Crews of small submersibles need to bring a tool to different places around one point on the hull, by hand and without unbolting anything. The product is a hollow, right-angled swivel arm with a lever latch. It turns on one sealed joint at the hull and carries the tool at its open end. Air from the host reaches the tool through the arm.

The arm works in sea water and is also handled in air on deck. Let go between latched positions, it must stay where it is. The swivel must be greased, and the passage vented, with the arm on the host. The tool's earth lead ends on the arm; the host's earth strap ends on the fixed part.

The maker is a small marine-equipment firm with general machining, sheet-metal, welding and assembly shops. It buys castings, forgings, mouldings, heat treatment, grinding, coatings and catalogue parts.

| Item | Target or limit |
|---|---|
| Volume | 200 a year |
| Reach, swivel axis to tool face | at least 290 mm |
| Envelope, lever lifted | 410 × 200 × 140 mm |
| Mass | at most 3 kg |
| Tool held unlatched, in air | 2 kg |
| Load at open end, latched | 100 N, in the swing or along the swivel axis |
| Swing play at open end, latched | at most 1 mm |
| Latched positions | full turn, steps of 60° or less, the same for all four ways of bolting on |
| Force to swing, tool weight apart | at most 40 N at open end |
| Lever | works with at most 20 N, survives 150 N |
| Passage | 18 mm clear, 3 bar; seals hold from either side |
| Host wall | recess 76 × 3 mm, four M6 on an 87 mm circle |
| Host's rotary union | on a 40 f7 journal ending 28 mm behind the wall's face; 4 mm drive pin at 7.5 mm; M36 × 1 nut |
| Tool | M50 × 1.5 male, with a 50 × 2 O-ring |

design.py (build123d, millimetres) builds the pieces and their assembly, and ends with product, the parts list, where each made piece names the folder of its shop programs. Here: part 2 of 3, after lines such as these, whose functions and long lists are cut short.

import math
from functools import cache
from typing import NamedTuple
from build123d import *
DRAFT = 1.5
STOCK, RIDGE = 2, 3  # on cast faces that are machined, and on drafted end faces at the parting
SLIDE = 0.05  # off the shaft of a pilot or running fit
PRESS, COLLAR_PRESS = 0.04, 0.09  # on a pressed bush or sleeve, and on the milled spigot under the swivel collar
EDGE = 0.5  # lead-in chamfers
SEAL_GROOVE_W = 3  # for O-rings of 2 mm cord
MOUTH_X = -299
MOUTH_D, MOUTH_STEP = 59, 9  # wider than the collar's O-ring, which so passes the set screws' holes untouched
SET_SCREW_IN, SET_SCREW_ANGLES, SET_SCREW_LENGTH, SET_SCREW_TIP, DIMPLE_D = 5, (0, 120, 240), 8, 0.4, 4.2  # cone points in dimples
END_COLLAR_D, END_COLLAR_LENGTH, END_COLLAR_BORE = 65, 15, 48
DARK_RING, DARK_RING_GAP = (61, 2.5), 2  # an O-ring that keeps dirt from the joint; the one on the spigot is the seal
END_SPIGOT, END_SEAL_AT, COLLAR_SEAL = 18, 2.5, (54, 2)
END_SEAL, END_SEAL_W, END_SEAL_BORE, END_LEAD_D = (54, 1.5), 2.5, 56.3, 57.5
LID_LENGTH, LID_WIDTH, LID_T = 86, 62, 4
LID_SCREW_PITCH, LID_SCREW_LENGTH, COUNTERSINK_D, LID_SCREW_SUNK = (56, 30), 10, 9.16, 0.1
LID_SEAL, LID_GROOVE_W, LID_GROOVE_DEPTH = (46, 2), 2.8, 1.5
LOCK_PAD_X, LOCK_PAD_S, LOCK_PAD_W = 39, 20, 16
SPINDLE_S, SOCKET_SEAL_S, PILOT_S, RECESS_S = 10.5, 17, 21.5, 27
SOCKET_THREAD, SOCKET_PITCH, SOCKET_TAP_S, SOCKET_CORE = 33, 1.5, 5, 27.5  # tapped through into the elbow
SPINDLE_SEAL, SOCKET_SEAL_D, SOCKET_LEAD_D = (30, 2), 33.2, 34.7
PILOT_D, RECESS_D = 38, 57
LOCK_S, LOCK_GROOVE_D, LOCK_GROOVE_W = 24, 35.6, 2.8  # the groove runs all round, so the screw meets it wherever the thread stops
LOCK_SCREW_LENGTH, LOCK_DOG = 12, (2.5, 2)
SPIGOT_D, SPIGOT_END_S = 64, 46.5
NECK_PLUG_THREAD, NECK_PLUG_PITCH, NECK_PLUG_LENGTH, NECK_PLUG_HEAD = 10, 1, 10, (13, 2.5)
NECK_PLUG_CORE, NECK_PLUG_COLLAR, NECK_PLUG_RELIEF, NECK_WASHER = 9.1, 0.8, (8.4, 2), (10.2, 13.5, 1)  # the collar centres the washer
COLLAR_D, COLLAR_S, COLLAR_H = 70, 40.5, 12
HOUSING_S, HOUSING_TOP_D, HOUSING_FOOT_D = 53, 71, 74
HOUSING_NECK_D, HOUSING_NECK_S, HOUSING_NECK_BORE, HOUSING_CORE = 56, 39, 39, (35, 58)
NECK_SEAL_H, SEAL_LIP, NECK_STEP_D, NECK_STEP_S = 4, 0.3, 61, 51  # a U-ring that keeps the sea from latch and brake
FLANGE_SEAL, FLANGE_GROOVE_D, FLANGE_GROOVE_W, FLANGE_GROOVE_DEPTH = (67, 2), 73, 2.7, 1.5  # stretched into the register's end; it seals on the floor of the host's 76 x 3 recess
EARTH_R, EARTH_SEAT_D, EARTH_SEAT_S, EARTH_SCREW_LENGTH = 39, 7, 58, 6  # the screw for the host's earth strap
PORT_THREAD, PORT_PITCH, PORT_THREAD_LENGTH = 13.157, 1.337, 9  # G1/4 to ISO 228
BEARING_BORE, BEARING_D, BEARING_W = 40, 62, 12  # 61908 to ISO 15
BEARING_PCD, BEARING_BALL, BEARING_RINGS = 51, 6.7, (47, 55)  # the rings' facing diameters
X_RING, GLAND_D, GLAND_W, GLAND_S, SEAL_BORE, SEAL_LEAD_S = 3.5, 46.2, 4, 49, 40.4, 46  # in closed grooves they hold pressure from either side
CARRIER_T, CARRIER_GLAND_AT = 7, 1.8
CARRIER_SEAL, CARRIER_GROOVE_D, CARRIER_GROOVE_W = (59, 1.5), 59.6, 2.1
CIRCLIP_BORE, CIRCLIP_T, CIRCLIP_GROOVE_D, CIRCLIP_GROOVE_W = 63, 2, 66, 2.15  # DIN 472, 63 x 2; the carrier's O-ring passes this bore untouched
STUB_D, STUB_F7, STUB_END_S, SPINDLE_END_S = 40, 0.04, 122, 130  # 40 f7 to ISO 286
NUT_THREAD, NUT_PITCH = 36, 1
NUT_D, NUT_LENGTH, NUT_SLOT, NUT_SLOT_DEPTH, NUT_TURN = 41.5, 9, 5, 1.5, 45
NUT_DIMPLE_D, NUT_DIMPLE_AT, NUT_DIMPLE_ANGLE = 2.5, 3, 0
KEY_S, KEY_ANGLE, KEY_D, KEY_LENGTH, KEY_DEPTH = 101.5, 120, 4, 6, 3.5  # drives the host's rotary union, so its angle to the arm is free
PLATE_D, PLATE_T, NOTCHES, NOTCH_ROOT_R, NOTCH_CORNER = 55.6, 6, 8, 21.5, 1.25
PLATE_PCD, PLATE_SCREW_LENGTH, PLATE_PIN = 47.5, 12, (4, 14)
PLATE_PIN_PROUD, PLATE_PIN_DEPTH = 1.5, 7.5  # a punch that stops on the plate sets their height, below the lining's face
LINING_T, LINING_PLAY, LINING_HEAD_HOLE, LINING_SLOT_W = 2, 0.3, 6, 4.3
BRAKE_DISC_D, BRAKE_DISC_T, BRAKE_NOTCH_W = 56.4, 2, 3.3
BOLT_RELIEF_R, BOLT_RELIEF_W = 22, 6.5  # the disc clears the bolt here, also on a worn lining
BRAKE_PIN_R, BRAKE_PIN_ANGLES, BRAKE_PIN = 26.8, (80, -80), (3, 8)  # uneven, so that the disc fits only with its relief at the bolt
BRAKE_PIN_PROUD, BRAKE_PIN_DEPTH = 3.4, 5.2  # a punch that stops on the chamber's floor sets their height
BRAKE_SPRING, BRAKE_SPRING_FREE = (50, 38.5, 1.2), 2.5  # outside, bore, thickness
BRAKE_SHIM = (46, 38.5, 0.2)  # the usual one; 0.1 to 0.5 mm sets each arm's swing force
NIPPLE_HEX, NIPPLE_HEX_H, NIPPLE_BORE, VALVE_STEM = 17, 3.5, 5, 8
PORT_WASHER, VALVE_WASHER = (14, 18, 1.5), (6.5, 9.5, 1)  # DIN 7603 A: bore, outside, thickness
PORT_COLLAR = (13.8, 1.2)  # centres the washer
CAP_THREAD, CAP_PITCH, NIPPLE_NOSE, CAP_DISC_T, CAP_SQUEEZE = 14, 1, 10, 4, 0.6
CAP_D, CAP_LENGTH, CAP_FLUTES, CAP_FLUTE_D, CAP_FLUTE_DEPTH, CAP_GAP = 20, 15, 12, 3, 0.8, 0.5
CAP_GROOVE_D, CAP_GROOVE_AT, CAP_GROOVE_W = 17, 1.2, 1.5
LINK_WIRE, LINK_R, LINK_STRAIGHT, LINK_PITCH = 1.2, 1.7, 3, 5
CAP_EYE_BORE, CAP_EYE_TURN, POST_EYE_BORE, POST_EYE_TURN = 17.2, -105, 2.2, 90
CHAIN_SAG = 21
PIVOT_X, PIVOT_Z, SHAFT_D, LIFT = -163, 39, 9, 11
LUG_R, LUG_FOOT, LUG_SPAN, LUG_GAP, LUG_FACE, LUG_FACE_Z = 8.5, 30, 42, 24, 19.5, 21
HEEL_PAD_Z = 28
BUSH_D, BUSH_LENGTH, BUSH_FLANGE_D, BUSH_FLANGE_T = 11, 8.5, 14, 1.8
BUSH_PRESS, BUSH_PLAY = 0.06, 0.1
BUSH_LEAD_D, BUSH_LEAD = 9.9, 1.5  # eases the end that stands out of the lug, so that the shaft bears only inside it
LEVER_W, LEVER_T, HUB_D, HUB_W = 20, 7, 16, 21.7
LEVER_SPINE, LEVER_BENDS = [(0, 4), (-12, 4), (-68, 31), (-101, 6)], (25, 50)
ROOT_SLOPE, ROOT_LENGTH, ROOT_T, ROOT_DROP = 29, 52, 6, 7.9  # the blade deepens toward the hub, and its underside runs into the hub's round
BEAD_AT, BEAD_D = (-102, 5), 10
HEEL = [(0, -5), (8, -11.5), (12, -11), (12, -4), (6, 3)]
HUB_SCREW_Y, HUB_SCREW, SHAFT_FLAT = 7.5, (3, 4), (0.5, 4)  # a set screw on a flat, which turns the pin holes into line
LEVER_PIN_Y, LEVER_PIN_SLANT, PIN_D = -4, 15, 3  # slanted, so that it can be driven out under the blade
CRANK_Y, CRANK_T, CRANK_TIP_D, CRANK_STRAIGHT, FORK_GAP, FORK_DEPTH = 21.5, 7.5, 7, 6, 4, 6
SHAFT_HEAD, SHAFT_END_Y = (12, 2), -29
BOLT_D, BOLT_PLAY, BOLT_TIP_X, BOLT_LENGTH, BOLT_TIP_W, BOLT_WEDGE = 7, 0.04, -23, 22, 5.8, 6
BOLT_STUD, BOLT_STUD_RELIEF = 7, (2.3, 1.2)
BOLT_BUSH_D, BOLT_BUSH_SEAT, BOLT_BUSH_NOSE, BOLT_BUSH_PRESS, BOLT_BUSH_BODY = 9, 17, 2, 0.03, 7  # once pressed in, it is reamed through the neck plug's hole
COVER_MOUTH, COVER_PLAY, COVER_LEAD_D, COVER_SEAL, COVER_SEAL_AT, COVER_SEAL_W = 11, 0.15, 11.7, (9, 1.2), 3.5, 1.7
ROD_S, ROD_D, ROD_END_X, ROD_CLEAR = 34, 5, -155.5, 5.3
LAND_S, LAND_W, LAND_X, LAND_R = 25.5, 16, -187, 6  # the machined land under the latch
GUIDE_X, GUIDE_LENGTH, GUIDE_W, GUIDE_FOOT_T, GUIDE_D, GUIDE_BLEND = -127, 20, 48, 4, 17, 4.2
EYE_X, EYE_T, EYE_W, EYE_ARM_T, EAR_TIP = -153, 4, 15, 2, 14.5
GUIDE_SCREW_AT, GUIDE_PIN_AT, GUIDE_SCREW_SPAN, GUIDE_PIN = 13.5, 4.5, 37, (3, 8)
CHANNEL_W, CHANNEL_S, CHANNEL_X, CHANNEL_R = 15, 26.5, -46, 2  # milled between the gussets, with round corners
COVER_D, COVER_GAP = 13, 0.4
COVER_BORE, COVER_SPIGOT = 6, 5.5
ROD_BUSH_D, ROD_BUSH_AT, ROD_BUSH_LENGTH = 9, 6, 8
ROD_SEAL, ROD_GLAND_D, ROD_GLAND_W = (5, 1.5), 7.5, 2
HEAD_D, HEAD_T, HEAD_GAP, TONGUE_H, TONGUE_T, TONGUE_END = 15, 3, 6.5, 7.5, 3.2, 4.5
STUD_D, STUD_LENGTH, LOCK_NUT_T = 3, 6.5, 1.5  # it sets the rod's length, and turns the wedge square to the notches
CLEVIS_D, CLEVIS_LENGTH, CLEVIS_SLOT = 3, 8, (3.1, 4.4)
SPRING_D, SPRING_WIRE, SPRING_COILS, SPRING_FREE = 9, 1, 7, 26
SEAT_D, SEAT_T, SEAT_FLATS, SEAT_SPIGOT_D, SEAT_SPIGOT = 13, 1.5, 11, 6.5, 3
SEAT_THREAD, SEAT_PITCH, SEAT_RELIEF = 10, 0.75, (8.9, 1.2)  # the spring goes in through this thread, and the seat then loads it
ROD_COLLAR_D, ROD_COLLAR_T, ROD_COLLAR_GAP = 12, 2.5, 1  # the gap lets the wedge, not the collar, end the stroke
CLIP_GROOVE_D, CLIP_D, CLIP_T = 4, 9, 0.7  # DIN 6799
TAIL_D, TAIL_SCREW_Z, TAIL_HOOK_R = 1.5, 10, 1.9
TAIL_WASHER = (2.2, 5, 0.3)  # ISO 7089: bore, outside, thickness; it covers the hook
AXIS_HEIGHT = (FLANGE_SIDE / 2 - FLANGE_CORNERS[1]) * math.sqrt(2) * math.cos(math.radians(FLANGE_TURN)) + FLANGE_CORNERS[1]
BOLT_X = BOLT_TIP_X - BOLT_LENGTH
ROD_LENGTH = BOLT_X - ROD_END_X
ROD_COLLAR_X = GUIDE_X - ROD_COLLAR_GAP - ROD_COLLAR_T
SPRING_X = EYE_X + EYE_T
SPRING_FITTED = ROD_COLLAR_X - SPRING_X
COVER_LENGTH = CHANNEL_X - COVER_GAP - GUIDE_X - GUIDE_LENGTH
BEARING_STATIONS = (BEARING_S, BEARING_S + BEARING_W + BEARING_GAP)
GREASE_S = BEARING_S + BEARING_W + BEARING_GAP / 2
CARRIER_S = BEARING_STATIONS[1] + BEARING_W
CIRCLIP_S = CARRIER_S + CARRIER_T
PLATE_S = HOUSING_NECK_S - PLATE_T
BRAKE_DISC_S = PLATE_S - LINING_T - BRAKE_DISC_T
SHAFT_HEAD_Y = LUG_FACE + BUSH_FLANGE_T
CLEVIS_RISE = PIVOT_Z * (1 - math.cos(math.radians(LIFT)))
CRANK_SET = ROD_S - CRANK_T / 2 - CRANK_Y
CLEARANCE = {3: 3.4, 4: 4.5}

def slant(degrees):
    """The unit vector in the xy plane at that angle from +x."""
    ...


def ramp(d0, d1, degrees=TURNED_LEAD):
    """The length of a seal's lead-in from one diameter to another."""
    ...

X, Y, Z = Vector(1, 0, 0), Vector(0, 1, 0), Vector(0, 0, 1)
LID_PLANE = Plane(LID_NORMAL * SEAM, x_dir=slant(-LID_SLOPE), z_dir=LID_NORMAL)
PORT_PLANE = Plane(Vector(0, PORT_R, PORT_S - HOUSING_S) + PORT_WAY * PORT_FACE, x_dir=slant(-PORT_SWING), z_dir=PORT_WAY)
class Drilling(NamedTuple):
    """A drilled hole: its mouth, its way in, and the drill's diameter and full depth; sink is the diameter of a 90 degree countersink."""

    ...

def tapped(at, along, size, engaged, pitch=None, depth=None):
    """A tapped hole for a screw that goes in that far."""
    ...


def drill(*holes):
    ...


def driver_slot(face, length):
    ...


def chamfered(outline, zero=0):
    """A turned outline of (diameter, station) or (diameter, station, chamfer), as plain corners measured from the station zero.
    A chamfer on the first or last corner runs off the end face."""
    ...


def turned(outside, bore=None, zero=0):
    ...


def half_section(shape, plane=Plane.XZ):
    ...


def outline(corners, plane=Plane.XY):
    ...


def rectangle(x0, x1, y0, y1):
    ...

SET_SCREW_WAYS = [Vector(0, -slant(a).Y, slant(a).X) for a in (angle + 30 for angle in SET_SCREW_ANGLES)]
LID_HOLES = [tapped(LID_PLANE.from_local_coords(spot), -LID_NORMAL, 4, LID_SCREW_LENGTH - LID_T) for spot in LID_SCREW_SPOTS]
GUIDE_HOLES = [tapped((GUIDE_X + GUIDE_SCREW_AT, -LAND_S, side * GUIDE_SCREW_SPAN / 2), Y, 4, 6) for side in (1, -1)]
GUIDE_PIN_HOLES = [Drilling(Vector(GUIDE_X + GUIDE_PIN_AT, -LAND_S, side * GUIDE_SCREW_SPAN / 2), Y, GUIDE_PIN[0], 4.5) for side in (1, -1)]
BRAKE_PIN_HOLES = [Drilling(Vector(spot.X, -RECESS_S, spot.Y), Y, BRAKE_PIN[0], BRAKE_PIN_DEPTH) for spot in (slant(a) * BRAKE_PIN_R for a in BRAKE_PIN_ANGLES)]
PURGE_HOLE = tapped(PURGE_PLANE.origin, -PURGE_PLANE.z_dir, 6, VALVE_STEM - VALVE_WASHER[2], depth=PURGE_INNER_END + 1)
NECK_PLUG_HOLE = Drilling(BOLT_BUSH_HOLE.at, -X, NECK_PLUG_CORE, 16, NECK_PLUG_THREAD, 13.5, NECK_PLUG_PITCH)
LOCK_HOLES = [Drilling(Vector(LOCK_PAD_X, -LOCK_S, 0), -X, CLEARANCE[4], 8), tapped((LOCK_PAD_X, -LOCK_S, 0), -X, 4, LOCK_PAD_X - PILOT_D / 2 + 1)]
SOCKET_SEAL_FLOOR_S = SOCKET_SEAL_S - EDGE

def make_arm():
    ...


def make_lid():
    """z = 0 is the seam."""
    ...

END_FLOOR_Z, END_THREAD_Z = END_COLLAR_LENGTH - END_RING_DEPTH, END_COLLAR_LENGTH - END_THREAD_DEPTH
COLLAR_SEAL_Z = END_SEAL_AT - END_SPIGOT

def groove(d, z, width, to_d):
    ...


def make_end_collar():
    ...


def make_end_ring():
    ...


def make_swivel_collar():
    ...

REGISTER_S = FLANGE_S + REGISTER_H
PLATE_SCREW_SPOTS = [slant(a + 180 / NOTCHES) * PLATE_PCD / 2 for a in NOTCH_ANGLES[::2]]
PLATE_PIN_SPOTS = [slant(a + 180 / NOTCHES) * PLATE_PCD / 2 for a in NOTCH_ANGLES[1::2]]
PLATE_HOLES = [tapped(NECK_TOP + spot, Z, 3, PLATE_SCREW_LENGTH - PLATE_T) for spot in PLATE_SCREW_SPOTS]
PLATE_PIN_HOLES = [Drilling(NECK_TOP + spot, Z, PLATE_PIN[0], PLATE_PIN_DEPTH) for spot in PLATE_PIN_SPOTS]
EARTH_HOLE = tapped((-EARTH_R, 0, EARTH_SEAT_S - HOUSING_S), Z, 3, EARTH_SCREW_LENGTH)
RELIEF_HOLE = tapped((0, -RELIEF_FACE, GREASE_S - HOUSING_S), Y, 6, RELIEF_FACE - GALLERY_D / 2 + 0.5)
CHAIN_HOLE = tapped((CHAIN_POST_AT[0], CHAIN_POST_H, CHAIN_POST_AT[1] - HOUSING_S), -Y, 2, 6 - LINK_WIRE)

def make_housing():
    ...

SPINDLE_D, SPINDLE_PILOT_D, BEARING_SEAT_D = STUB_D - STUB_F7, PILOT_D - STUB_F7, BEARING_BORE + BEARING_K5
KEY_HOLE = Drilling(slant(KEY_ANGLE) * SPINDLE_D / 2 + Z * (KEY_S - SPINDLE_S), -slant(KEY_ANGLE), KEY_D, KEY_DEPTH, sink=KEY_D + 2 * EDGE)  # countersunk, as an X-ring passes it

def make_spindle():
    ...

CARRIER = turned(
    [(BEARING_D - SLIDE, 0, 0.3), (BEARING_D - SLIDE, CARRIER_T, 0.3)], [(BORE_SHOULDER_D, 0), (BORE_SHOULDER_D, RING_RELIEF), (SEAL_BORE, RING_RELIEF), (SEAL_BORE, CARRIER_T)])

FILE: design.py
def make_seal_carrier():
    with BuildPart() as carrier:
        revolve(half_section(CARRIER), Axis.Z)
        groove(SEAL_BORE - 1, CARRIER_GLAND_AT, GLAND_W, GLAND_D)
        groove(CARRIER_GROOVE_D, CARRIER_GLAND_AT, CARRIER_GROOVE_W, BEARING_D + 1)
    return carrier.part


def wedge(r):
    """Half the width of the bolt's wedge, and of a notch, at that radius."""
    return BOLT_TIP_W / 2 + (r + BOLT_TIP_X) * math.tan(math.radians(BOLT_WEDGE))


def notched_ring(play=0):
    """The notch plate's outline, with that much more room in each notch."""
    root, rim = NOTCH_ROOT_R - play, RECESS_D / 2
    with BuildSketch() as notch:
        Polygon((root, -wedge(root) - play), (rim, -wedge(rim) - play), (rim, wedge(rim) + play), (root, wedge(root) + play), align=None)
        fillet(notch.vertices().group_by(Axis.X)[0], NOTCH_CORNER + play)
    with BuildSketch() as ring:
        Circle(PLATE_D / 2)
        Circle(HOUSING_NECK_BORE / 2, mode=Mode.SUBTRACT)
        with PolarLocations(0, NOTCHES):
            add(notch.sketch, mode=Mode.SUBTRACT)
    return ring.sketch


def make_notch_plate():
    with BuildPart() as plate:
        extrude(notched_ring(), PLATE_T, Z)
        with Locations(*PLATE_SCREW_SPOTS):
            Hole(CLEARANCE[3] / 2)
        with Locations(*PLATE_PIN_SPOTS):
            Hole(PLATE_PIN[0] / 2)
    return plate.part


def make_brake_lining():
    """It lies on the notch plate and clears the bolt and the screws' heads. The plate's pins key it by open slots, so they cannot split it."""
    with BuildPart() as lining:
        extrude(notched_ring(LINING_PLAY), LINING_T, Z)
        with Locations(*PLATE_SCREW_SPOTS):
            Hole(LINING_HEAD_HOLE / 2)
        with BuildSketch():
            for spot in PLATE_PIN_SPOTS:
                SlotCenterPoint(spot.normalized() * PLATE_D / 2, spot, LINING_SLOT_W)
        extrude(amount=LINING_T, mode=Mode.SUBTRACT)
    return lining.part


def make_brake_disc():
    """Two pins in the arm turn it by its notches, and the bolt slides in its relief."""
    with BuildPart() as disc:
        with BuildSketch():
            Circle(BRAKE_DISC_D / 2)
            Circle(BRAKE_SPRING[1] / 2, mode=Mode.SUBTRACT)
            for angle in BRAKE_PIN_ANGLES:
                SlotCenterPoint(slant(angle) * BRAKE_DISC_D / 2, slant(angle) * BRAKE_PIN_R, BRAKE_NOTCH_W, mode=Mode.SUBTRACT)
            with Locations(-X * BOLT_RELIEF_R):
                RectangleRounded(BRAKE_DISC_D / 2, BOLT_RELIEF_W, NOTCH_CORNER, align=(Align.MAX, Align.CENTER), mode=Mode.SUBTRACT)
        extrude(amount=BRAKE_DISC_T)
    return disc.part


NECK_PLUG_RELIEF_Z = -NECK_PLUG_COLLAR - NECK_PLUG_RELIEF[1]
NECK_PLUG = turned(
    [(NECK_PLUG_THREAD, -NECK_PLUG_LENGTH, 0.7), (NECK_PLUG_THREAD, NECK_PLUG_RELIEF_Z), (NECK_PLUG_RELIEF[0], NECK_PLUG_RELIEF_Z), (NECK_PLUG_RELIEF[0], -NECK_PLUG_COLLAR),
     (NECK_PLUG_THREAD, -NECK_PLUG_COLLAR), (NECK_PLUG_THREAD, 0), (NECK_PLUG_HEAD[0], 0), (*NECK_PLUG_HEAD, EDGE)])


def make_neck_plug():
    with BuildPart() as plug:
        revolve(half_section(NECK_PLUG), Axis.Z)
        driver_slot(Z * NECK_PLUG_HEAD[1], 2 * NECK_PLUG_HEAD[0])
    return plug.part


STUB_NUT = turned([(NUT_D, 0, EDGE), (NUT_D, NUT_LENGTH, EDGE)], [(NUT_THREAD, 0), (NUT_THREAD, NUT_LENGTH)])
NUT_DIMPLES = [Drilling(slant(a) * NUT_D / 2 + Z * NUT_DIMPLE_AT, -slant(a), NUT_DIMPLE_D, 1) for a in (NUT_DIMPLE_ANGLE, NUT_DIMPLE_ANGLE + 180)]


def make_stub_nut():
    with BuildPart() as nut:
        revolve(half_section(STUB_NUT), Axis.Z)
        with Locations(Z * NUT_LENGTH):
            Box(2 * NUT_D, NUT_SLOT, 2 * NUT_SLOT_DEPTH, mode=Mode.SUBTRACT)
        drill(*NUT_DIMPLES)
    return nut.part


# ---- Grease port; z runs outward ----

NIPPLE_D, NIPPLE_END = NIPPLE_HEX + 2, NIPPLE_HEX_H + NIPPLE_NOSE
PORT_RELIEF, CAP_RELIEF = (11, 2), (CAP_THREAD - 1.6 * CAP_PITCH, 2)  # diameter and width
PORT_RELIEF_Z = -PORT_COLLAR[1] - PORT_RELIEF[1]
NIPPLE = turned(
    [(PORT_THREAD, -PORT_THREAD_LENGTH, 1), (PORT_THREAD, PORT_RELIEF_Z), (PORT_RELIEF[0], PORT_RELIEF_Z), (PORT_RELIEF[0], -PORT_COLLAR[1]),
     (PORT_COLLAR[0], -PORT_COLLAR[1]), (PORT_COLLAR[0], 0), (NIPPLE_D, 0, 0.3), (NIPPLE_D, NIPPLE_HEX_H, 0.3),
     (CAP_RELIEF[0], NIPPLE_HEX_H), (CAP_RELIEF[0], NIPPLE_HEX_H + CAP_RELIEF[1]), (CAP_THREAD, NIPPLE_HEX_H + CAP_RELIEF[1]), (CAP_THREAD, NIPPLE_END, 0.7)],
    [(NIPPLE_BORE, -PORT_THREAD_LENGTH), (NIPPLE_BORE, NIPPLE_END)])
CAP_DEPTH = NIPPLE_NOSE - CAP_GAP + CAP_DISC_T - CAP_SQUEEZE
CAP_TAP_DEPTH = CAP_DEPTH - 1.5 * CAP_PITCH
CAP = turned([(CAP_D, 0, 0.3), (CAP_D, CAP_LENGTH, 1)], [(CAP_THREAD, 0), (CAP_THREAD, CAP_TAP_DEPTH), (CAP_THREAD - CAP_PITCH, CAP_TAP_DEPTH), (CAP_THREAD - CAP_PITCH, CAP_DEPTH), (0, CAP_DEPTH), (0, CAP_LENGTH)])
CAP_FLUTE_R, CAP_FLUTE_Z = CAP_D / 2 - CAP_FLUTE_DEPTH + CAP_FLUTE_D / 2, CAP_GROOVE_AT + CAP_GROOVE_W + 1


def make_port_nipple():
    with BuildPart() as nipple:
        revolve(half_section(NIPPLE), Axis.Z)
        with BuildSketch():
            Circle(NIPPLE_D)
            RegularPolygon(NIPPLE_HEX / 2, 6, major_radius=False, mode=Mode.SUBTRACT)
        extrude(amount=NIPPLE_HEX_H, mode=Mode.SUBTRACT)
    return nipple.part


def make_port_cap():
    with BuildPart() as cap:
        revolve(half_section(CAP), Axis.Z)
        groove(CAP_GROOVE_D, CAP_GROOVE_AT, CAP_GROOVE_W, CAP_D + 1)
        with BuildSketch(Plane.XY.offset(CAP_FLUTE_Z)):
            with PolarLocations(CAP_FLUTE_R, CAP_FLUTES):
                Circle(CAP_FLUTE_D / 2)
        extrude(amount=CAP_LENGTH, mode=Mode.SUBTRACT)
    return cap.part


# ---- Lever, shaft and crank; z runs along the shaft toward the crank, and y is the product's z ----

HEEL_PLANE = Plane(slant(LIFT - 90) * (PIVOT_Z - HEEL_PAD_Z), x_dir=slant(LIFT), z_dir=slant(LIFT - 90))  # lies on the pad at full lift
PIN_WAY = slant(LEVER_PIN_SLANT)
LEVER_BORE = Drilling(-Z * HUB_W / 2, Z, SHAFT_D, HUB_W + 2, sink=SHAFT_D + 2 * EDGE)
LEVER_PIN_HOLE = Drilling(PIN_WAY * HUB_D / 2 - Z * LEVER_PIN_Y, -PIN_WAY, PIN_D, HUB_D + LEVER_T, sink=PIN_D + 2 * EDGE)
HUB_SCREW_HOLE = tapped((0, HUB_D / 2, -HUB_SCREW_Y), -Y, HUB_SCREW[0], (HUB_D - SHAFT_D) / 2 + 0.5)


@cache
def lever_casting():
    """The raw casting, parted at z = 0."""
    with BuildPart() as casting:
        with BuildSketch():
            with BuildLine():
                FilletPolyline(LEVER_SPINE, radius=LEVER_BENDS)
                offset(amount=LEVER_T / 2)
            make_face()
        extrude(amount=LEVER_W / 2, both=True, taper=DRAFT)
        with BuildSketch(Plane.XY.rotated((0, 0, -ROOT_SLOPE))):
            Polygon(*rectangle(-ROOT_LENGTH, 0, -ROOT_DROP, ROOT_T - ROOT_DROP), align=None)
        extrude(amount=LEVER_W / 2, both=True, taper=DRAFT)
        with BuildSketch():
            with Locations(BEAD_AT):
                Circle(BEAD_D / 2)
        extrude(amount=LEVER_W / 2 + 0.3, both=True, taper=DRAFT)
        with BuildSketch():
            Circle(HUB_D / 2)
        extrude(amount=HUB_W / 2 + STOCK, both=True, taper=DRAFT)
        with BuildSketch() as heel:
            Polygon(*HEEL, align=None)
            fillet(heel.vertices().group_by(Axis.X)[-1], 1.5)
        extrude(amount=HUB_W / 2 + STOCK, both=True, taper=DRAFT)
    return casting.part


def make_lever():
    with BuildPart() as lever:
        add(lever_casting())
        Box(400, 200, HUB_W, mode=Mode.INTERSECT)
        split(bisect_by=HEEL_PLANE, keep=Keep.BOTTOM)
        drill(LEVER_BORE, LEVER_PIN_HOLE, HUB_SCREW_HOLE)
    return lever.part


SHAFT_LENGTH, SHAFT_FLAT_R = SHAFT_HEAD_Y - SHAFT_END_Y, SHAFT_D / 2 - SHAFT_FLAT[0]
SHAFT = turned([(SHAFT_HEAD[0], -SHAFT_HEAD[1], EDGE), (SHAFT_HEAD[0], 0), (SHAFT_D - SLIDE, 0), (SHAFT_D - SLIDE, SHAFT_LENGTH, 2 * EDGE)])
SHAFT_HOLES = [Drilling(PIN_WAY * SHAFT_D / 2 + Z * (SHAFT_HEAD_Y - y), -PIN_WAY, PIN_D, SHAFT_D + 1, sink=PIN_D + 2 * EDGE) for y in (LEVER_PIN_Y, -CRANK_Y - CRANK_T / 2)]
PIVOT_BUSH = turned(
    [(BUSH_FLANGE_D, -BUSH_FLANGE_T, 0.2), (BUSH_FLANGE_D, 0), (BUSH_D + BUSH_PRESS, 0), (BUSH_D + BUSH_PRESS, BUSH_LENGTH, 0.2)],
    [(SHAFT_D + BUSH_PLAY, -BUSH_FLANGE_T, EDGE), (SHAFT_D + BUSH_PLAY, BUSH_LENGTH - BUSH_LEAD), (BUSH_LEAD_D, BUSH_LENGTH)])


def make_cross_shaft():
    """z = 0 is under the head, whose slot lies parallel to the flat."""
    with BuildPart() as shaft:
        revolve(half_section(SHAFT), Axis.Z)
        driver_slot(-Z * SHAFT_HEAD[1], 2 * SHAFT_HEAD[0])
        with Locations((0, SHAFT_FLAT_R, SHAFT_HEAD_Y - HUB_SCREW_Y)):
            Box(SHAFT_D, SHAFT_D, SHAFT_FLAT[1], align=(Align.CENTER, Align.MIN, Align.CENTER), mode=Mode.SUBTRACT)
        drill(*SHAFT_HOLES)
    return shaft.part


def make_pivot_bush():
    with BuildPart() as bush:
        revolve(half_section(PIVOT_BUSH), Axis.Z)
    return bush.part


CRANK_KNEES = (-HUB_D / 2, CRANK_STRAIGHT - PIVOT_Z)  # y at which the set begins and ends
CRANK_BORE = Drilling(Vector(), Z, SHAFT_D, CRANK_T + 1, sink=SHAFT_D + 2 * EDGE)
CRANK_PIN_HOLE = Drilling(PIN_WAY * HUB_D / 2 + Z * CRANK_T / 2, -PIN_WAY, PIN_D, HUB_D + 1, sink=PIN_D + 2 * EDGE)
CRANK_FLANK = math.degrees(math.asin((HUB_D - CRANK_TIP_D) / 2 / PIVOT_Z))


def crank_outline():
    with BuildSketch() as crank:
        with BuildLine():
            boss = CenterArc((0, 0), HUB_D / 2, -CRANK_FLANK, 180 + 2 * CRANK_FLANK)
            tip = CenterArc((0, -PIVOT_Z), CRANK_TIP_D / 2, 180 + CRANK_FLANK, 180 - 2 * CRANK_FLANK)
            Line(boss @ 1, tip @ 0)
            Line(tip @ 1, boss @ 0)
        make_face()
    return crank.sketch


def make_crank():
    with BuildPart() as crank:
        extrude(crank_outline(), CRANK_SET + CRANK_T, Z)
        inner = [(HUB_D, 0), (CRANK_KNEES[0], 0), (CRANK_KNEES[1], CRANK_SET), (-PIVOT_Z - HUB_D, CRANK_SET)]
        extrude(outline(inner + [(y, z + CRANK_T) for y, z in inner[::-1]], Plane.YZ), HUB_D, both=True, mode=Mode.INTERSECT)
        with Locations((0, FORK_DEPTH - PIVOT_Z, CRANK_SET + CRANK_T / 2)):
            Box(HUB_D, HUB_D, FORK_GAP, align=(Align.CENTER, Align.MAX, Align.CENTER), mode=Mode.SUBTRACT)
        with Locations((0, -PIVOT_Z)):
            Hole(CLEVIS_D / 2)
        drill(CRANK_BORE, CRANK_PIN_HOLE)
    return crank.part


# ---- Latch; z runs along the rod toward the elbow, x is the product's y and y its z ----

BOLT = turned([(BOLT_D - BOLT_PLAY, 0, 0.3), (BOLT_D - BOLT_PLAY, BOLT_LENGTH, EDGE)])
BOLT_HOLE = tapped((0, 0, 0), Z, STUD_D, BOLT_STUD)
BOLT_BUSH = turned(  # z = 0 is the shoulder
    [(COVER_MOUTH - COVER_PLAY, -BOLT_BUSH_BODY, EDGE), (COVER_MOUTH - COVER_PLAY, 0), (BOLT_BUSH_D + BOLT_BUSH_PRESS, 0), (BOLT_BUSH_D + BOLT_BUSH_PRESS, BOLT_BUSH_SEAT - BOLT_BUSH_NOSE),
     (BOLT_BUSH_D - EDGE, BOLT_BUSH_SEAT)], [(BOLT_D, -BOLT_BUSH_BODY, EDGE), (BOLT_D, BOLT_BUSH_SEAT)])
ROD_LEAD_D, CLIP_Z = ROD_D - 0.8, GUIDE_X - ROD_COLLAR_GAP - CLIP_T - ROD_END_X
ROD = turned(
    [(ROD_D, 0, 0.2), (ROD_D, ROD_LENGTH - ramp(ROD_LEAD_D, ROD_D)), (ROD_LEAD_D, ROD_LENGTH), (BOLT_STUD_RELIEF[0], ROD_LENGTH), (BOLT_STUD_RELIEF[0], ROD_LENGTH + BOLT_STUD_RELIEF[1]),
     (STUD_D, ROD_LENGTH + BOLT_STUD_RELIEF[1]), (STUD_D, ROD_LENGTH + BOLT_STUD, 0.4)])
ROD_HOLE = tapped((0, 0, 0), Z, STUD_D, STUD_LENGTH - LOCK_NUT_T)
ROD_END = turned([(HEAD_D, -HEAD_GAP - HEAD_T, 0.8), (HEAD_D, -HEAD_GAP, 0.3), (TONGUE_H, -HEAD_GAP), (TONGUE_H, TONGUE_END, EDGE), (STUD_D, TONGUE_END), (STUD_D, TONGUE_END + STUD_LENGTH, 0.4)])
SPRING_SEAT = turned(  # z = 0 is under the head
    [(SEAT_D, -SEAT_T, 0.2), (SEAT_D, 0), (SEAT_RELIEF[0], 0), SEAT_RELIEF, (SEAT_THREAD, SEAT_RELIEF[1]), (SEAT_THREAD, EYE_T, EDGE), (SEAT_SPIGOT_D, EYE_T), (SEAT_SPIGOT_D, EYE_T + SEAT_SPIGOT)],
    [(ROD_CLEAR, -SEAT_T), (ROD_CLEAR, EYE_T + SEAT_SPIGOT)])
ROD_COLLAR = turned(  # its recess shuts the clip in
    [(SEAT_SPIGOT_D, -SEAT_SPIGOT), (SEAT_SPIGOT_D, 0), (ROD_COLLAR_D, 0, 0.3), (ROD_COLLAR_D, ROD_COLLAR_T, 0.3)],
    [(ROD_D + BUSH_PLAY, -SEAT_SPIGOT), (ROD_D + BUSH_PLAY, ROD_COLLAR_T - CLIP_T), (CLIP_D + EDGE, ROD_COLLAR_T - CLIP_T), (CLIP_D + EDGE, ROD_COLLAR_T)])
ROD_BUSH = turned([(ROD_BUSH_D + BUSH_PRESS, 0, 0.3), (ROD_BUSH_D + BUSH_PRESS, ROD_BUSH_LENGTH, 0.3)], [(ROD_D + BUSH_PLAY, 0), (ROD_D + BUSH_PLAY, ROD_BUSH_LENGTH, 0.3)])
COVER = turned(  # z = 0 is the shoulder
    [(ROD_BUSH_D + PRESS, -COVER_SPIGOT, 0.3), (ROD_BUSH_D + PRESS, 0), (COVER_D, 0), (COVER_D, COVER_LENGTH)],
    [(COVER_BORE, -COVER_SPIGOT), (COVER_BORE, COVER_LENGTH - BOLT_BUSH_BODY - 1), (COVER_MOUTH, COVER_LENGTH - BOLT_BUSH_BODY - 1), (COVER_MOUTH, COVER_LENGTH - ramp(COVER_MOUTH, COVER_LEAD_D)),
     (COVER_LEAD_D, COVER_LENGTH)])
GUIDE_BACK, EYE_Z = ROD_S - LAND_S, EYE_X - GUIDE_X
GUIDE_BORE = [  # (diameter, z): past the rod, its O-ring's gland, and the seat of bush and cover
    (ROD_CLEAR, 0), (ROD_CLEAR, ROD_BUSH_AT - ROD_GLAND_W), (ROD_GLAND_D, ROD_BUSH_AT - ROD_GLAND_W), (ROD_GLAND_D, ROD_BUSH_AT, 0.2), (ROD_BUSH_D, ROD_BUSH_AT), (ROD_BUSH_D, GUIDE_LENGTH, EDGE)]
GUIDE_FOOT_HOLES = [Drilling(Vector(GUIDE_BACK - GUIDE_FOOT_T, side * GUIDE_SCREW_SPAN / 2, z), X, d, GUIDE_FOOT_T + 1)
                    for z, d in ((GUIDE_SCREW_AT, CLEARANCE[4]), (GUIDE_PIN_AT, GUIDE_PIN[0])) for side in (1, -1)]
EYE_HOLE, TAIL_HOLE = tapped(Z * EYE_Z, Z, SEAT_THREAD, EYE_T + 0.5, SEAT_PITCH), tapped((0, TAIL_SCREW_Z, EYE_Z), Z, 2, 6 - TAIL_D)


def make_latch_bolt():
    with BuildPart() as bolt:
        revolve(half_section(BOLT), Axis.Z)
        flank = [(wedge(r), -r - BOLT_X) for r in (-BOLT_TIP_X - 1, -BOLT_X)]
        for side in (1, -1):
            extrude(outline([(side * y, z) for y, z in [*flank, (BOLT_D, 0), (BOLT_D, BOLT_LENGTH + 1)]], Plane.YZ), BOLT_D, both=True, mode=Mode.SUBTRACT)
        drill(BOLT_HOLE)
    return bolt.part


def make_bolt_bush():
    with BuildPart() as bush:
        revolve(half_section(BOLT_BUSH), Axis.Z)
        groove(COVER_SEAL[0], -COVER_SEAL_AT - COVER_SEAL_W, COVER_SEAL_W, COVER_D)
    return bush.part


def make_rod():
    with BuildPart() as rod:
        revolve(half_section(ROD), Axis.Z)
        groove(CLIP_GROOVE_D, CLIP_Z - SLIDE, CLIP_T + SLIDE, ROD_D + 1)
        drill(ROD_HOLE)
    return rod.part


def make_rod_end():
    """z = 0 is the clevis pin's axis."""
    with BuildPart() as end:
        revolve(half_section(ROD_END), Axis.Z)
        with Locations(*[(side * (TONGUE_T + HEAD_D) / 2, 0, -HEAD_GAP) for side in (1, -1)]):
            Box(HEAD_D, HEAD_D, 2 * HEAD_D, align=(Align.CENTER, Align.CENTER, Align.MIN), mode=Mode.SUBTRACT)
        with BuildSketch(Plane.YZ):
            with Locations((CLEVIS_RISE / 2, 0)):
                SlotOverall(*CLEVIS_SLOT[::-1])
        extrude(amount=TONGUE_T, both=True, mode=Mode.SUBTRACT)
    return end.part


def make_spring_seat():
    with BuildPart() as seat:
        revolve(half_section(SPRING_SEAT), Axis.Z)
        Box(2 * SEAT_D, SEAT_FLATS, 4 * SEAT_D, mode=Mode.INTERSECT)
    return seat.part


def make_rod_collar():
    with BuildPart() as collar:
        revolve(half_section(ROD_COLLAR), Axis.Z)
    return collar.part


def make_rod_bush():
    with BuildPart() as bush:
        revolve(half_section(ROD_BUSH), Axis.Z)
    return bush.part


def tube(outer, inner, length):
    with BuildPart() as piece:
        with BuildSketch():
            Circle(outer / 2)
            Circle(inner / 2, mode=Mode.SUBTRACT)
        extrude(amount=length)
    return piece.part


def make_rod_cover():
    with BuildPart() as cover:
        revolve(half_section(COVER), Axis.Z)
    return cover.part


def make_latch_spring():
    return tube(SPRING_D, SPRING_D - 2 * SPRING_WIRE, SPRING_FITTED)


def guide_outline():
    foot = GUIDE_BACK - GUIDE_FOOT_T
    with BuildSketch() as guide:
        with BuildLine():
            CenterArc((0, 0), GUIDE_D / 2, 90, 180)
            Polyline((0, -GUIDE_D / 2), (foot, -GUIDE_D / 2), (foot, -GUIDE_W / 2), (GUIDE_BACK, -GUIDE_W / 2), (GUIDE_BACK, GUIDE_W / 2), (foot, GUIDE_W / 2), (foot, GUIDE_D / 2), (0, GUIDE_D / 2))
        make_face()
        fillet(guide.vertices().filter_by(lambda v: abs(v.X - foot) < 0.01 and abs(v.Y) < GUIDE_D), GUIDE_BLEND)
    return guide.sketch


def eye_outline():
    """The spring's eye, with an ear for the bonding tail's screw."""
    half = EYE_W / 2
    with BuildSketch() as eye:
        Polygon((GUIDE_BACK, -half), (GUIDE_BACK, half), (0, EAR_TIP), (-half, half / 2), (-half, -half), align=None)
        for corner, radius in (((0, EAR_TIP), 3), ((-half, half / 2), 6), ((-half, -half), 7)):
            fillet(eye.vertices().sort_by_distance(corner)[0], radius)
    return eye.sketch

def make_guide():
    with BuildPart() as guide:
        extrude(guide_outline(), GUIDE_LENGTH, Z)
        extrude(eye_outline(), -EYE_Z, -Z)
        with Locations((GUIDE_BACK - EYE_ARM_T, 0, 0)):
            Box(GUIDE_W, GUIDE_W, -EYE_Z - EYE_T, align=(Align.MAX, Align.CENTER, Align.MAX), mode=Mode.SUBTRACT)
        bore = chamfered([(0, 0), *GUIDE_BORE, (GUIDE_D, GUIDE_LENGTH), (GUIDE_D, GUIDE_LENGTH + 1), (0, GUIDE_LENGTH + 1)])
        revolve(outline([(d / 2, z) for d, z in bore], Plane.XZ), Axis.Z, mode=Mode.SUBTRACT)
        drill(*GUIDE_FOOT_HOLES, EYE_HOLE, TAIL_HOLE)
    return guide.part


# The bonding tail takes the earth lead of the tool, which turns with the arm; nothing ties it to the host.
# The threads of its screw, of the guide's screws and of the earth screw are chased bare at fitting
# It is given in the arm's directions from its screw: a hook under the head, then (feed, turn, bend, radius) for each curl.
TAIL_START, TAIL_HEADING, TAIL_TOWARD = Vector(0, -2, TAIL_HOOK_R), Y, -Z
TAIL_BENDS = [(2, 0, 180, TAIL_HOOK_R), (12, 90, 65, 7), (13, 0, 28, 20)]
TAIL_END = 11


def tail_path():
    at, heading, toward = TAIL_START, TAIL_HEADING, TAIL_TOWARD
    with BuildLine() as path:
        for feed, turn, bend, radius in TAIL_BENDS:
            toward = toward.rotate(Axis((0, 0, 0), heading), turn)
            start = Line(at, at + heading * feed) @ 1
            axle = Axis((0, 0, 0), heading.cross(toward))
            ends = [start + (toward - toward.rotate(axle, angle)) * radius for angle in (bend / 2, bend)]
            ThreePointArc(start, *ends)
            at, heading, toward = ends[1], heading.rotate(axle, bend), toward.rotate(axle, bend)
        Line(at, at + heading * TAIL_END)
    return path.wire()


def make_bonding_tail():
    with BuildPart() as tail:
        with BuildSketch(Plane(TAIL_START, z_dir=TAIL_HEADING)):
            Circle(TAIL_D / 2)
        sweep(path=tail_path())
    return tail.part


# ---- Bought parts ----

def screw(d, length, head, socket, tip=None):
    """head: its corners (diameter, z) up from the shank; socket: across flats, and depth; tip: its corners up from the end."""
    shank = [*((across, z - length) for across, z in tip or [(0.78 * d, 0), (d, 0.12 * d)]), (d, head[0][1])]
    with BuildPart() as part:
        revolve(half_section(turned(shank + [corner for corner in head if corner != shank[-1]])), Axis.Z)
        with BuildSketch(Plane.XY.offset(head[-1][1])):
            RegularPolygon(socket[0] / 2, 6, major_radius=False)
        extrude(amount=-socket[1], mode=Mode.SUBTRACT)
    return part.part


def make_guide_screw():
    return screw(4, 10, [(7.6, 0), (7.6, 0.4), (6.9, 0.9), (5.4, 1.7), (3.1, 2.2)], (2.5, 1.3))


def make_plate_screw():
    return screw(3, PLATE_SCREW_LENGTH, [(5.7, 0), (5.7, 0.3), (5.2, 0.7), (4, 1.3), (2.5, 1.65)], (2, 1))


def make_lid_screw():
    return screw(4, LID_SCREW_LENGTH, [(4, -2.48), (8.96, 0)], (2.5, 1.5))


def make_earth_screw():
    return screw(3, EARTH_SCREW_LENGTH, [(5.5, 0), (5.5, 2.7), (5, 3)], (2.5, 1.3))


def make_hub_screw():
    d, length = HUB_SCREW
    return screw(d, length, [(d, 0)], (d / 2, 0.4 * length))


def make_set_screw():
    return screw(4, SET_SCREW_LENGTH, [(4, 0)], (2, 2.4), [(SET_SCREW_TIP, 0), (4, (4 - SET_SCREW_TIP) / 2)])


def make_lock_screw():
    return screw(4, LOCK_SCREW_LENGTH, [(4, 0)], (2, 2.4), [(LOCK_DOG[0], 0), LOCK_DOG, (4, LOCK_DOG[1] + 0.5)])


def make_pan_screw():
    with BuildPart() as part:
        revolve(half_section(turned([(1.5, -6), (2, -5.76), (2, 0), (4, 0), (4, 0.7), (2.4, 1.6)])), Axis.Z)
        with Locations(Z * 1.6):
            Box(2, 0.5, 2, mode=Mode.SUBTRACT)
            Box(0.5, 2, 2, mode=Mode.SUBTRACT)
    return part.part


def make_lock_nut():
    with BuildPart() as nut:
        with BuildSketch():
            RegularPolygon(5.5 / 2, 6, major_radius=False)
            Circle(STUD_D / 2, mode=Mode.SUBTRACT)
        extrude(amount=LOCK_NUT_T)
    return nut.part


def make_roll_pin(d, length):
    """ISO 8752 or 8750. Free, it is about a tenth larger than its hole; it is drawn as fitted"""
    with BuildPart() as pin:
        revolve(half_section(turned([(d, 0, d / 10), (d, length, d / 10)], [(0.6 * d, 0), (0.6 * d, length)])), Axis.Z)
    return pin.part


def make_sealing_washer(bore, outside, thickness):
    return tube(outside, bore, thickness)


def make_tail_washer():
    bore, outside, thickness = TAIL_WASHER
    return tube(outside, bore, thickness)


def make_e_clip():
    with BuildPart() as clip:
        with BuildSketch():
            Circle(CLIP_D / 2)
            Circle(CLIP_GROOVE_D / 2, mode=Mode.SUBTRACT)
            Rectangle(CLIP_D, 0.83 * CLIP_GROOVE_D, align=(Align.MIN, Align.CENTER), mode=Mode.SUBTRACT)
        extrude(amount=CLIP_T)
    return clip.part


def make_o_ring(bore, cord):
    with BuildPart() as ring:
        Torus((bore + cord) / 2, cord / 2)
    return ring.part


def make_bearing_inner():
    with BuildPart() as ring:
        revolve(half_section(turned([(BEARING_RINGS[0], 0), (BEARING_RINGS[0], BEARING_W)], [(BEARING_BORE, 0, 0.6), (BEARING_BORE, BEARING_W, 0.6)])), Axis.Z)
        with Locations(Z * BEARING_W / 2):
            Torus(BEARING_PCD / 2, BEARING_BALL / 2 + 0.02, mode=Mode.SUBTRACT)
    return ring.part


def make_bearing_outer():
    with BuildPart() as ring:
        revolve(half_section(turned([(BEARING_D, 0, 0.6), (BEARING_D, BEARING_W, 0.6)], [(BEARING_RINGS[1], 0), (BEARING_RINGS[1], BEARING_W)])), Axis.Z)
        with Locations(Z * BEARING_W / 2):
            Torus(BEARING_PCD / 2, BEARING_BALL / 2)
    return ring.part


def make_rotary_seal():
    """An X-ring, with its four lips as they stand before fitting; z = 0 is its middle."""
    with BuildPart() as seal:
        with BuildSketch(Plane.XZ):
            with Locations(((SPINDLE_D + GLAND_D) / 4, 0)):
                Rectangle(0.75 * X_RING, 0.75 * X_RING)
                with GridLocations(0.6 * X_RING, 0.6 * X_RING, 2, 2):
                    Circle(0.2 * X_RING)
        revolve(axis=Axis.Z)
    return seal.part


def make_neck_seal():
    """A U-ring, open toward +z, with both lips as they stand before fitting."""
    inner, outer, h = HOUSING_NECK_D / 2, SPIGOT_D / 2, NECK_SEAL_H
    cup = [(inner + 0.1, 0), (outer - 0.1, 0), (outer - 0.1, h / 2), (outer + SEAL_LIP, h), (outer - 0.9, h), (outer - 1.4, h / 2),
           (inner + 1.4, h / 2), (inner + 0.9, h), (inner - SEAL_LIP, h), (inner + 0.1, h / 2)]
    with BuildPart() as seal:
        revolve(outline(cup, Plane.XZ), Axis.Z)
    return seal.part


def make_brake_shim():
    return tube(*BRAKE_SHIM)


def make_brake_spring():
    """A disc spring at its fitted height; its rim presses on the brake disc."""
    (outside, bore, t), rise = BRAKE_SPRING, BRAKE_DISC_S - RECESS_S - BRAKE_SHIM[2] - BRAKE_SPRING[2]
    with BuildPart() as spring:
        revolve(outline([(bore / 2, 0), (outside / 2, rise), (outside / 2, rise + t), (bore / 2, t)], Plane.XZ), Axis.Z)
    return spring.part


def make_retaining_ring():
    r = CIRCLIP_GROOVE_D / 2
    with BuildPart() as ring:
        with BuildSketch():
            Circle(r)
            with Locations((1, 0)):
                Circle(r - 4, mode=Mode.SUBTRACT)
            with Locations(*[slant(a) * (r - 3.5) for a in (18, -18)]):
                Circle(3)
                Circle(1.25, mode=Mode.SUBTRACT)
            Rectangle(r, 9, align=(Align.MIN, Align.CENTER), mode=Mode.SUBTRACT)
        extrude(amount=CIRCLIP_T)
    return ring.part


def make_sealing_disc():
    with BuildPart() as disc:
        Cylinder((CAP_THREAD - CAP_PITCH) / 2, CAP_DISC_T, align=(Align.CENTER, Align.CENTER, Align.MIN))
    return disc.part


def valve(stem, flats, hex_h, nose):
    """A valve on an M6 stem; z = 0 is its seat."""
    with BuildPart() as part:
        revolve(half_section(turned([(6, -stem, EDGE), (6, hex_h), *nose])), Axis.Z)
        with BuildSketch():
            RegularPolygon(flats / 2, 6, major_radius=False)
        extrude(amount=hex_h)
    return part.part


def make_relief_valve():
    return valve(VALVE_STEM, 9, 4, [(5, 4), (5, 5.5, 0.8)])


def make_purge_valve():
    return valve(VALVE_STEM, 8, 3, [(5.5, 3), (5.5, 5), (8, 5, 0.6), (8, 9), (9.6, 10), (10.4, 12), (10, 14.5), (8, 16.3), (4, 17)])


def make_chain_link():
    with BuildPart() as link:
        with BuildSketch(Plane.YZ):
            with Locations((LINK_R, 0)):
                Circle(LINK_WIRE / 2)
        with BuildSketch(mode=Mode.PRIVATE) as loop:
            SlotCenterToCenter(LINK_STRAIGHT, 2 * LINK_R)
        sweep(path=loop.sketch.face().outer_wire())
    return link.part


def make_chain_eye(bore):
    """A wire figure of eight: a ring of that bore and, toward +x, an eye for the chain."""
    with BuildPart() as eye:
        Torus((bore + LINK_WIRE) / 2, LINK_WIRE / 2)
        with Locations(X * eye_reach(bore)):
            Torus(LINK_R, LINK_WIRE / 2 + 0.02)
    return eye.part


def eye_reach(bore):
    return (bore + LINK_WIRE) / 2 + LINK_R + LINK_WIRE / 2


# ---- Places ----

def at_arm(plane):
    return Pos(0, 0, AXIS_HEIGHT) * Location(plane)


def on_swivel(s, turn=0):
    return at_arm(Plane.XZ.offset(s)) * Rot(0, 0, turn)


def on_tube(x):
    return at_arm(Plane((x, 0, 0), x_dir=Z, z_dir=-X))


def on_pivot(y):
    return at_arm(Plane((PIVOT_X, y, PIVOT_Z), x_dir=X, z_dir=-Y))


def on_rod(x):
    return at_arm(Plane((x, -ROD_S, 0), x_dir=Y, z_dir=X))


def over(hole, height=0):
    """A screw's place over its hole."""
    return Location(Plane(hole.at - hole.along * height, z_dir=-hole.along))


def into(hole, depth=0):
    """A pin's place in its hole."""
    return Location(Plane(hole.at + hole.along * depth, z_dir=hole.along))


ARM, BASE = at_arm(Plane.XY), on_swivel(HOUSING_S)
PORT = BASE * Location(PORT_PLANE)
CAP_SEAT = PORT * Pos(0, 0, PORT_WASHER[2] + NIPPLE_HEX_H + CAP_GAP)
GUIDE, LEVER = on_rod(GUIDE_X), on_pivot(0)
FORK_FACE = on_pivot(-ROD_S - CRANK_T / 2) * Pos(0, -PIVOT_Z) * Rot(0, 180, 0)
SET_SCREW_R = (MOUTH_D - SLIDE - DIMPLE_D + SET_SCREW_TIP) / 2 + SET_SCREW_LENGTH
CAP_EYE = CAP_SEAT * Pos(0, 0, CAP_GROOVE_AT + CAP_GROOVE_W / 2) * Rot(0, 0, CAP_EYE_TURN)
POST_EYE = BASE * Location(Plane(CHAIN_HOLE.at + Y * LINK_WIRE / 2, x_dir=X, z_dir=Y)) * Rot(0, 0, -POST_EYE_TURN)


def chain_places():
    """The keeper chain hangs in a loop from the cap's eye to the post's, each link across the last."""
    first, last = (Plane(eye * Pos(eye_reach(bore) + (LINK_PITCH - LINK_STRAIGHT) / 2, 0)) for eye, bore in ((CAP_EYE, CAP_EYE_BORE), (POST_EYE, POST_EYE_BORE)))
    path = Bezier(first.origin, first.origin + first.x_dir * CHAIN_SAG, last.origin + last.x_dir * CHAIN_SAG, last.origin)
    count = math.ceil(path.length / LINK_PITCH)
    links, normal = [], first.y_dir
    for a, b in ((path @ (k / count), path @ ((k + 1) / count)) for k in range(count)):
        way = (b - a).normalized()
        normal = (normal - way * normal.dot(way)).normalized()
        links.append(Plane((a + b) / 2, x_dir=way, z_dir=normal))
    twist = (math.degrees(math.atan2(-last.y_dir.dot(links[-1].y_dir), last.y_dir.dot(links[-1].z_dir))) - 90 * (count - 1) + 90) % 180 - 90
    return [Location(link) * Rot(k * (90 + twist / (count - 1)), 0, 0) for k, link in enumerate(links)]


def point(place):
    return [round(v, 3) for v in place.position]


def way(place):
    return [round(v, 5) for v in Plane(place).z_dir]


def thread(male, d, pitch, start, end):
    return {"male": male, "d": d, "pitch": pitch, "from": list(start), "to": list(end)}


def hole_thread(hole):
    return thread(False, hole.tap, hole.pitch, hole.at, hole.at + hole.along * hole.tap_depth)


def made(name, material, finish, *threads):
    return {name: {"folder": name.lower().replace(" ", "_"), "material": material, "finish": finish, **({"threads": list(threads)} if threads else {})}}


def put(copies, side, travel):
    return {"put": copies.split(", "), "from": list(side), "travel": travel}


def named(piece, count):
    return ", ".join(f"{piece}-{k + 1}" for k in range(count))


def fitted(piece, *parts):
    """A piece that takes small parts on the bench; each is (copy, side, travel)."""
    return {"group": piece.lower(), "steps": [{"put": [f"{piece}-1"]}, *(put(*part) for part in parts)]}


if __name__ == "__main__":
    inner_ring, outer_ring, seal, bush = make_bearing_inner(), make_bearing_outer(), make_rotary_seal(), make_pivot_bush()
    plate_screw, guide_screw, lid_screw, set_screw, pan_screw = make_plate_screw(), make_guide_screw(), make_lid_screw(), make_set_screw(), make_pan_screw()
    plate_pin, brake_pin, guide_pin, hub_pin = make_roll_pin(*PLATE_PIN), make_roll_pin(*BRAKE_PIN), make_roll_pin(*GUIDE_PIN), make_roll_pin(PIN_D, HUB_D)
    valve_washer, link, chain = make_sealing_washer(*VALVE_WASHER), make_chain_link(), chain_places()
    assembly = Compound(children=[
        BASE * make_housing(),  # Housing-1
        on_swivel(GLAND_S + GLAND_W / 2) * seal,  # Rotary seal-1
        *[on_swivel(s) * outer_ring for s in BEARING_STATIONS],  # Bearing outer ring
        *[on_swivel(s) * inner_ring for s in BEARING_STATIONS],  # Bearing inner ring
        on_swivel(CARRIER_S) * make_seal_carrier(),  # Seal carrier-1
        on_swivel(CARRIER_S + CARRIER_GLAND_AT + GLAND_W / 2) * seal,  # Rotary seal-2
        on_swivel(CARRIER_S + CARRIER_GLAND_AT + CARRIER_GROOVE_W / 2) * make_o_ring(*CARRIER_SEAL),  # Carrier O-ring-1
        on_swivel(CIRCLIP_S, -90) * make_retaining_ring(),  # Retaining ring-1
        on_swivel(REGISTER_S - FLANGE_GROOVE_DEPTH + FLANGE_SEAL[1] / 2) * make_o_ring(*FLANGE_SEAL),  # Flange O-ring-1
        BASE * over(EARTH_HOLE) * make_earth_screw(),  # Earth screw-1
        on_swivel(SPIGOT_END_S) * make_neck_seal(),  # Neck seal-1
        on_swivel(PLATE_S) * make_notch_plate(),  # Notch plate-1
        *[BASE * over(hole, PLATE_T) * plate_screw for hole in PLATE_HOLES],  # Plate screw
        *[BASE * into(hole, -PLATE_T - PLATE_PIN_PROUD) * plate_pin for hole in PLATE_PIN_HOLES],  # Plate pin
        on_swivel(PLATE_S - LINING_T) * make_brake_lining(),  # Brake lining-1
        PORT * make_sealing_washer(*PORT_WASHER),  # Port washer-1
        PORT * Pos(0, 0, PORT_WASHER[2]) * make_port_nipple(),  # Port nipple-1
        CAP_SEAT * make_port_cap(),  # Port cap-1
        CAP_SEAT * Pos(0, 0, CAP_DEPTH - CAP_DISC_T) * make_sealing_disc(),  # Sealing disc-1
        BASE * over(RELIEF_HOLE) * valve_washer,  # Valve washer-1
        BASE * over(RELIEF_HOLE, VALVE_WASHER[2]) * make_relief_valve(),  # Relief valve-1
        CAP_EYE * make_chain_eye(CAP_EYE_BORE),  # Cap eye-1
        *[place * link for place in chain],  # Chain link
        POST_EYE * make_chain_eye(POST_EYE_BORE),  # Post eye-1
        BASE * over(CHAIN_HOLE, LINK_WIRE) * pan_screw,  # Pan screw-1
        on_swivel(SPINDLE_S) * make_spindle(),  # Spindle-1
        on_swivel(SOCKET_SEAL_S + SEAL_GROOVE_W / 2) * make_o_ring(*SPINDLE_SEAL),  # Spindle O-ring-1
        on_swivel(SPINDLE_S) * into(KEY_HOLE, KEY_DEPTH - KEY_LENGTH) * make_roll_pin(KEY_D, KEY_LENGTH),  # Key pin-1
        on_swivel(STUB_END_S, NUT_TURN) * make_stub_nut(),  # Stub nut-1
        ARM * make_arm(),  # Arm-1
        on_swivel(COLLAR_S) * make_swivel_collar(),  # Swivel collar-1
        *[ARM * into(hole, -BRAKE_PIN_PROUD) * brake_pin for hole in BRAKE_PIN_HOLES],  # Brake pin
        on_swivel(RECESS_S) * make_brake_shim(),  # Brake shim-1
        on_swivel(RECESS_S + BRAKE_SHIM[2]) * make_brake_spring(),  # Brake spring-1
        on_swivel(BRAKE_DISC_S) * make_brake_disc(),  # Brake disc-1
        ARM * over(LOCK_HOLES[1], LOCK_GROOVE_D / 2 + LOCK_SCREW_LENGTH - LOCK_PAD_X) * make_lock_screw(),  # Spindle lock screw-1
        ARM * over(NECK_PLUG_HOLE) * make_sealing_washer(*NECK_WASHER),  # Neck washer-1
        ARM * over(NECK_PLUG_HOLE, NECK_WASHER[2]) * make_neck_plug(),  # Neck plug-1
        at_arm(LID_PLANE) * make_lid(),  # Lid-1
        at_arm(LID_PLANE.offset(LID_GROOVE_DEPTH / 2)) * make_o_ring(*LID_SEAL),  # Lid O-ring-1
        *[ARM * over(hole, LID_T - LID_SCREW_SUNK) * lid_screw for hole in LID_HOLES],  # Lid screw
        ARM * over(PURGE_HOLE) * valve_washer,  # Valve washer-2
        ARM * over(PURGE_HOLE, VALVE_WASHER[2]) * make_purge_valve(),  # Purge valve-1
        on_tube(MOUTH_X) * make_end_collar(),  # End collar-1
        on_tube(MOUTH_X - COLLAR_SEAL_Z - SEAL_GROOVE_W / 2) * make_o_ring(*COLLAR_SEAL),  # Collar O-ring-1
        on_tube(MOUTH_X - DARK_RING_GAP / 2) * make_o_ring(*DARK_RING),  # Dark ring-1
        *[ARM * Location(Plane(X * (MOUTH_X + SET_SCREW_IN) + out * SET_SCREW_R, z_dir=out)) * set_screw for out in SET_SCREW_WAYS],  # Set screw
        on_tube(MOUTH_X - END_COLLAR_LENGTH) * make_end_ring(),  # End ring-1
        on_tube(MOUTH_X - END_THREAD_Z - END_SEAL_W / 2) * make_o_ring(*END_SEAL),  # End O-ring-1
        on_pivot(-LUG_FACE) * Rot(180, 0, 0) * bush,  # Pivot bush-1
        on_pivot(LUG_FACE) * bush,  # Pivot bush-2
        LEVER * make_lever(),  # Lever-1
        on_pivot(SHAFT_HEAD_Y) * make_cross_shaft(),  # Cross shaft-1
        LEVER * into(LEVER_PIN_HOLE) * hub_pin,  # Hub pin-1
        LEVER * over(HUB_SCREW_HOLE, SHAFT_FLAT_R - HUB_D / 2 + HUB_SCREW[1]) * make_hub_screw(),  # Hub screw-1
        on_pivot(-CRANK_Y) * make_crank(),  # Crank-1
        on_pivot(-CRANK_Y) * into(CRANK_PIN_HOLE) * hub_pin,  # Hub pin-2
        FORK_FACE * Pos(0, 0, (CRANK_T - CLEVIS_LENGTH) / 2) * make_roll_pin(CLEVIS_D, CLEVIS_LENGTH),  # Clevis pin-1
        on_rod(CHANNEL_X) * make_bolt_bush(),  # Bolt bush-1
        on_rod(CHANNEL_X - COVER_SEAL_AT - COVER_SEAL_W / 2) * make_o_ring(*COVER_SEAL),  # Cover O-ring-1
        GUIDE * make_guide(),  # Guide-1
        *[ARM * over(hole, GUIDE_FOOT_T) * guide_screw for hole in GUIDE_HOLES],  # Guide screw
        *[ARM * into(hole, -GUIDE_FOOT_T) * guide_pin for hole in GUIDE_PIN_HOLES],  # Guide pin
        GUIDE * Pos(0, 0, ROD_BUSH_AT - ROD_GLAND_W / 2) * make_o_ring(*ROD_SEAL),  # Rod O-ring-1
        GUIDE * Pos(0, 0, ROD_BUSH_AT) * make_rod_bush(),  # Rod bush-1
        GUIDE * Pos(0, 0, GUIDE_LENGTH) * make_rod_cover(),  # Rod cover-1
        on_rod(EYE_X) * make_spring_seat(),  # Spring seat-1
        on_rod(SPRING_X) * make_latch_spring(),  # Latch spring-1
        on_rod(ROD_END_X) * make_rod(),  # Rod-1
        on_rod(BOLT_X) * make_latch_bolt(),  # Latch bolt-1
        on_rod(ROD_COLLAR_X) * make_rod_collar(),  # Rod collar-1
        on_rod(ROD_END_X + CLIP_Z) * make_e_clip(),  # Rod clip-1
        on_rod(PIVOT_X) * make_rod_end(),  # Rod end-1
        on_rod(ROD_END_X - LOCK_NUT_T) * make_lock_nut(),  # Lock nut-1
        ARM * Pos(EYE_X - TAIL_D / 2, -ROD_S, TAIL_SCREW_Z) * make_bonding_tail(),  # Bonding tail-1
        GUIDE * over(TAIL_HOLE, TAIL_D) * make_tail_washer(),  # Tail washer-1
        GUIDE * over(TAIL_HOLE, TAIL_D + TAIL_WASHER[2]) * pan_screw,  # Pan screw-2
    ])

    WHITE, STAINLESS = "#ecebe2 paint", {"material": "stainless steel 316", "finish": "stainless steel"}
    SPRING_STEEL, RUBBER = {"material": "stainless spring steel 301", "finish": "stainless steel"}, {"material": "rubber FKM", "finish": "black rubber"}
    BRASS, POLYAMIDE = {"material": "brass C260", "finish": "brass"}, {"material": "PA6", "finish": "#d8d2bd plastic"}
    BEARING = {"bought": f"stainless ball bearing 61908, {BEARING_BORE} x {BEARING_D} x {BEARING_W}, open", "material": "stainless steel 420", "finish": "stainless steel"}
    CLEVIS_AT, SWIVEL_AT = point(on_rod(PIVOT_X)), point(on_swivel(GREASE_S))
    LINKS = ["Cap eye-1", *named("Chain link", len(chain)).split(", "), "Post eye-1"]
    product = {
        "name": "Articulating swivel arm with lever latch",
        "yearly": 200,
        "part_of": "submersible",
        "stands": False,
        "mounted": ["Housing-1"],
        # Hardened 420 stands only behind the seals; the steel that the sea wets is 316, 304 or 301.
        "pieces": {
            **made("Arm", "aluminium A356", WHITE, thread(False, SOCKET_THREAD, SOCKET_PITCH, -Y * SOCKET_SEAL_FLOOR_S, -Y * SOCKET_TAP_S), hole_thread(NECK_PLUG_HOLE)),
            **made("Lid", "aluminium 6061-T6", WHITE),
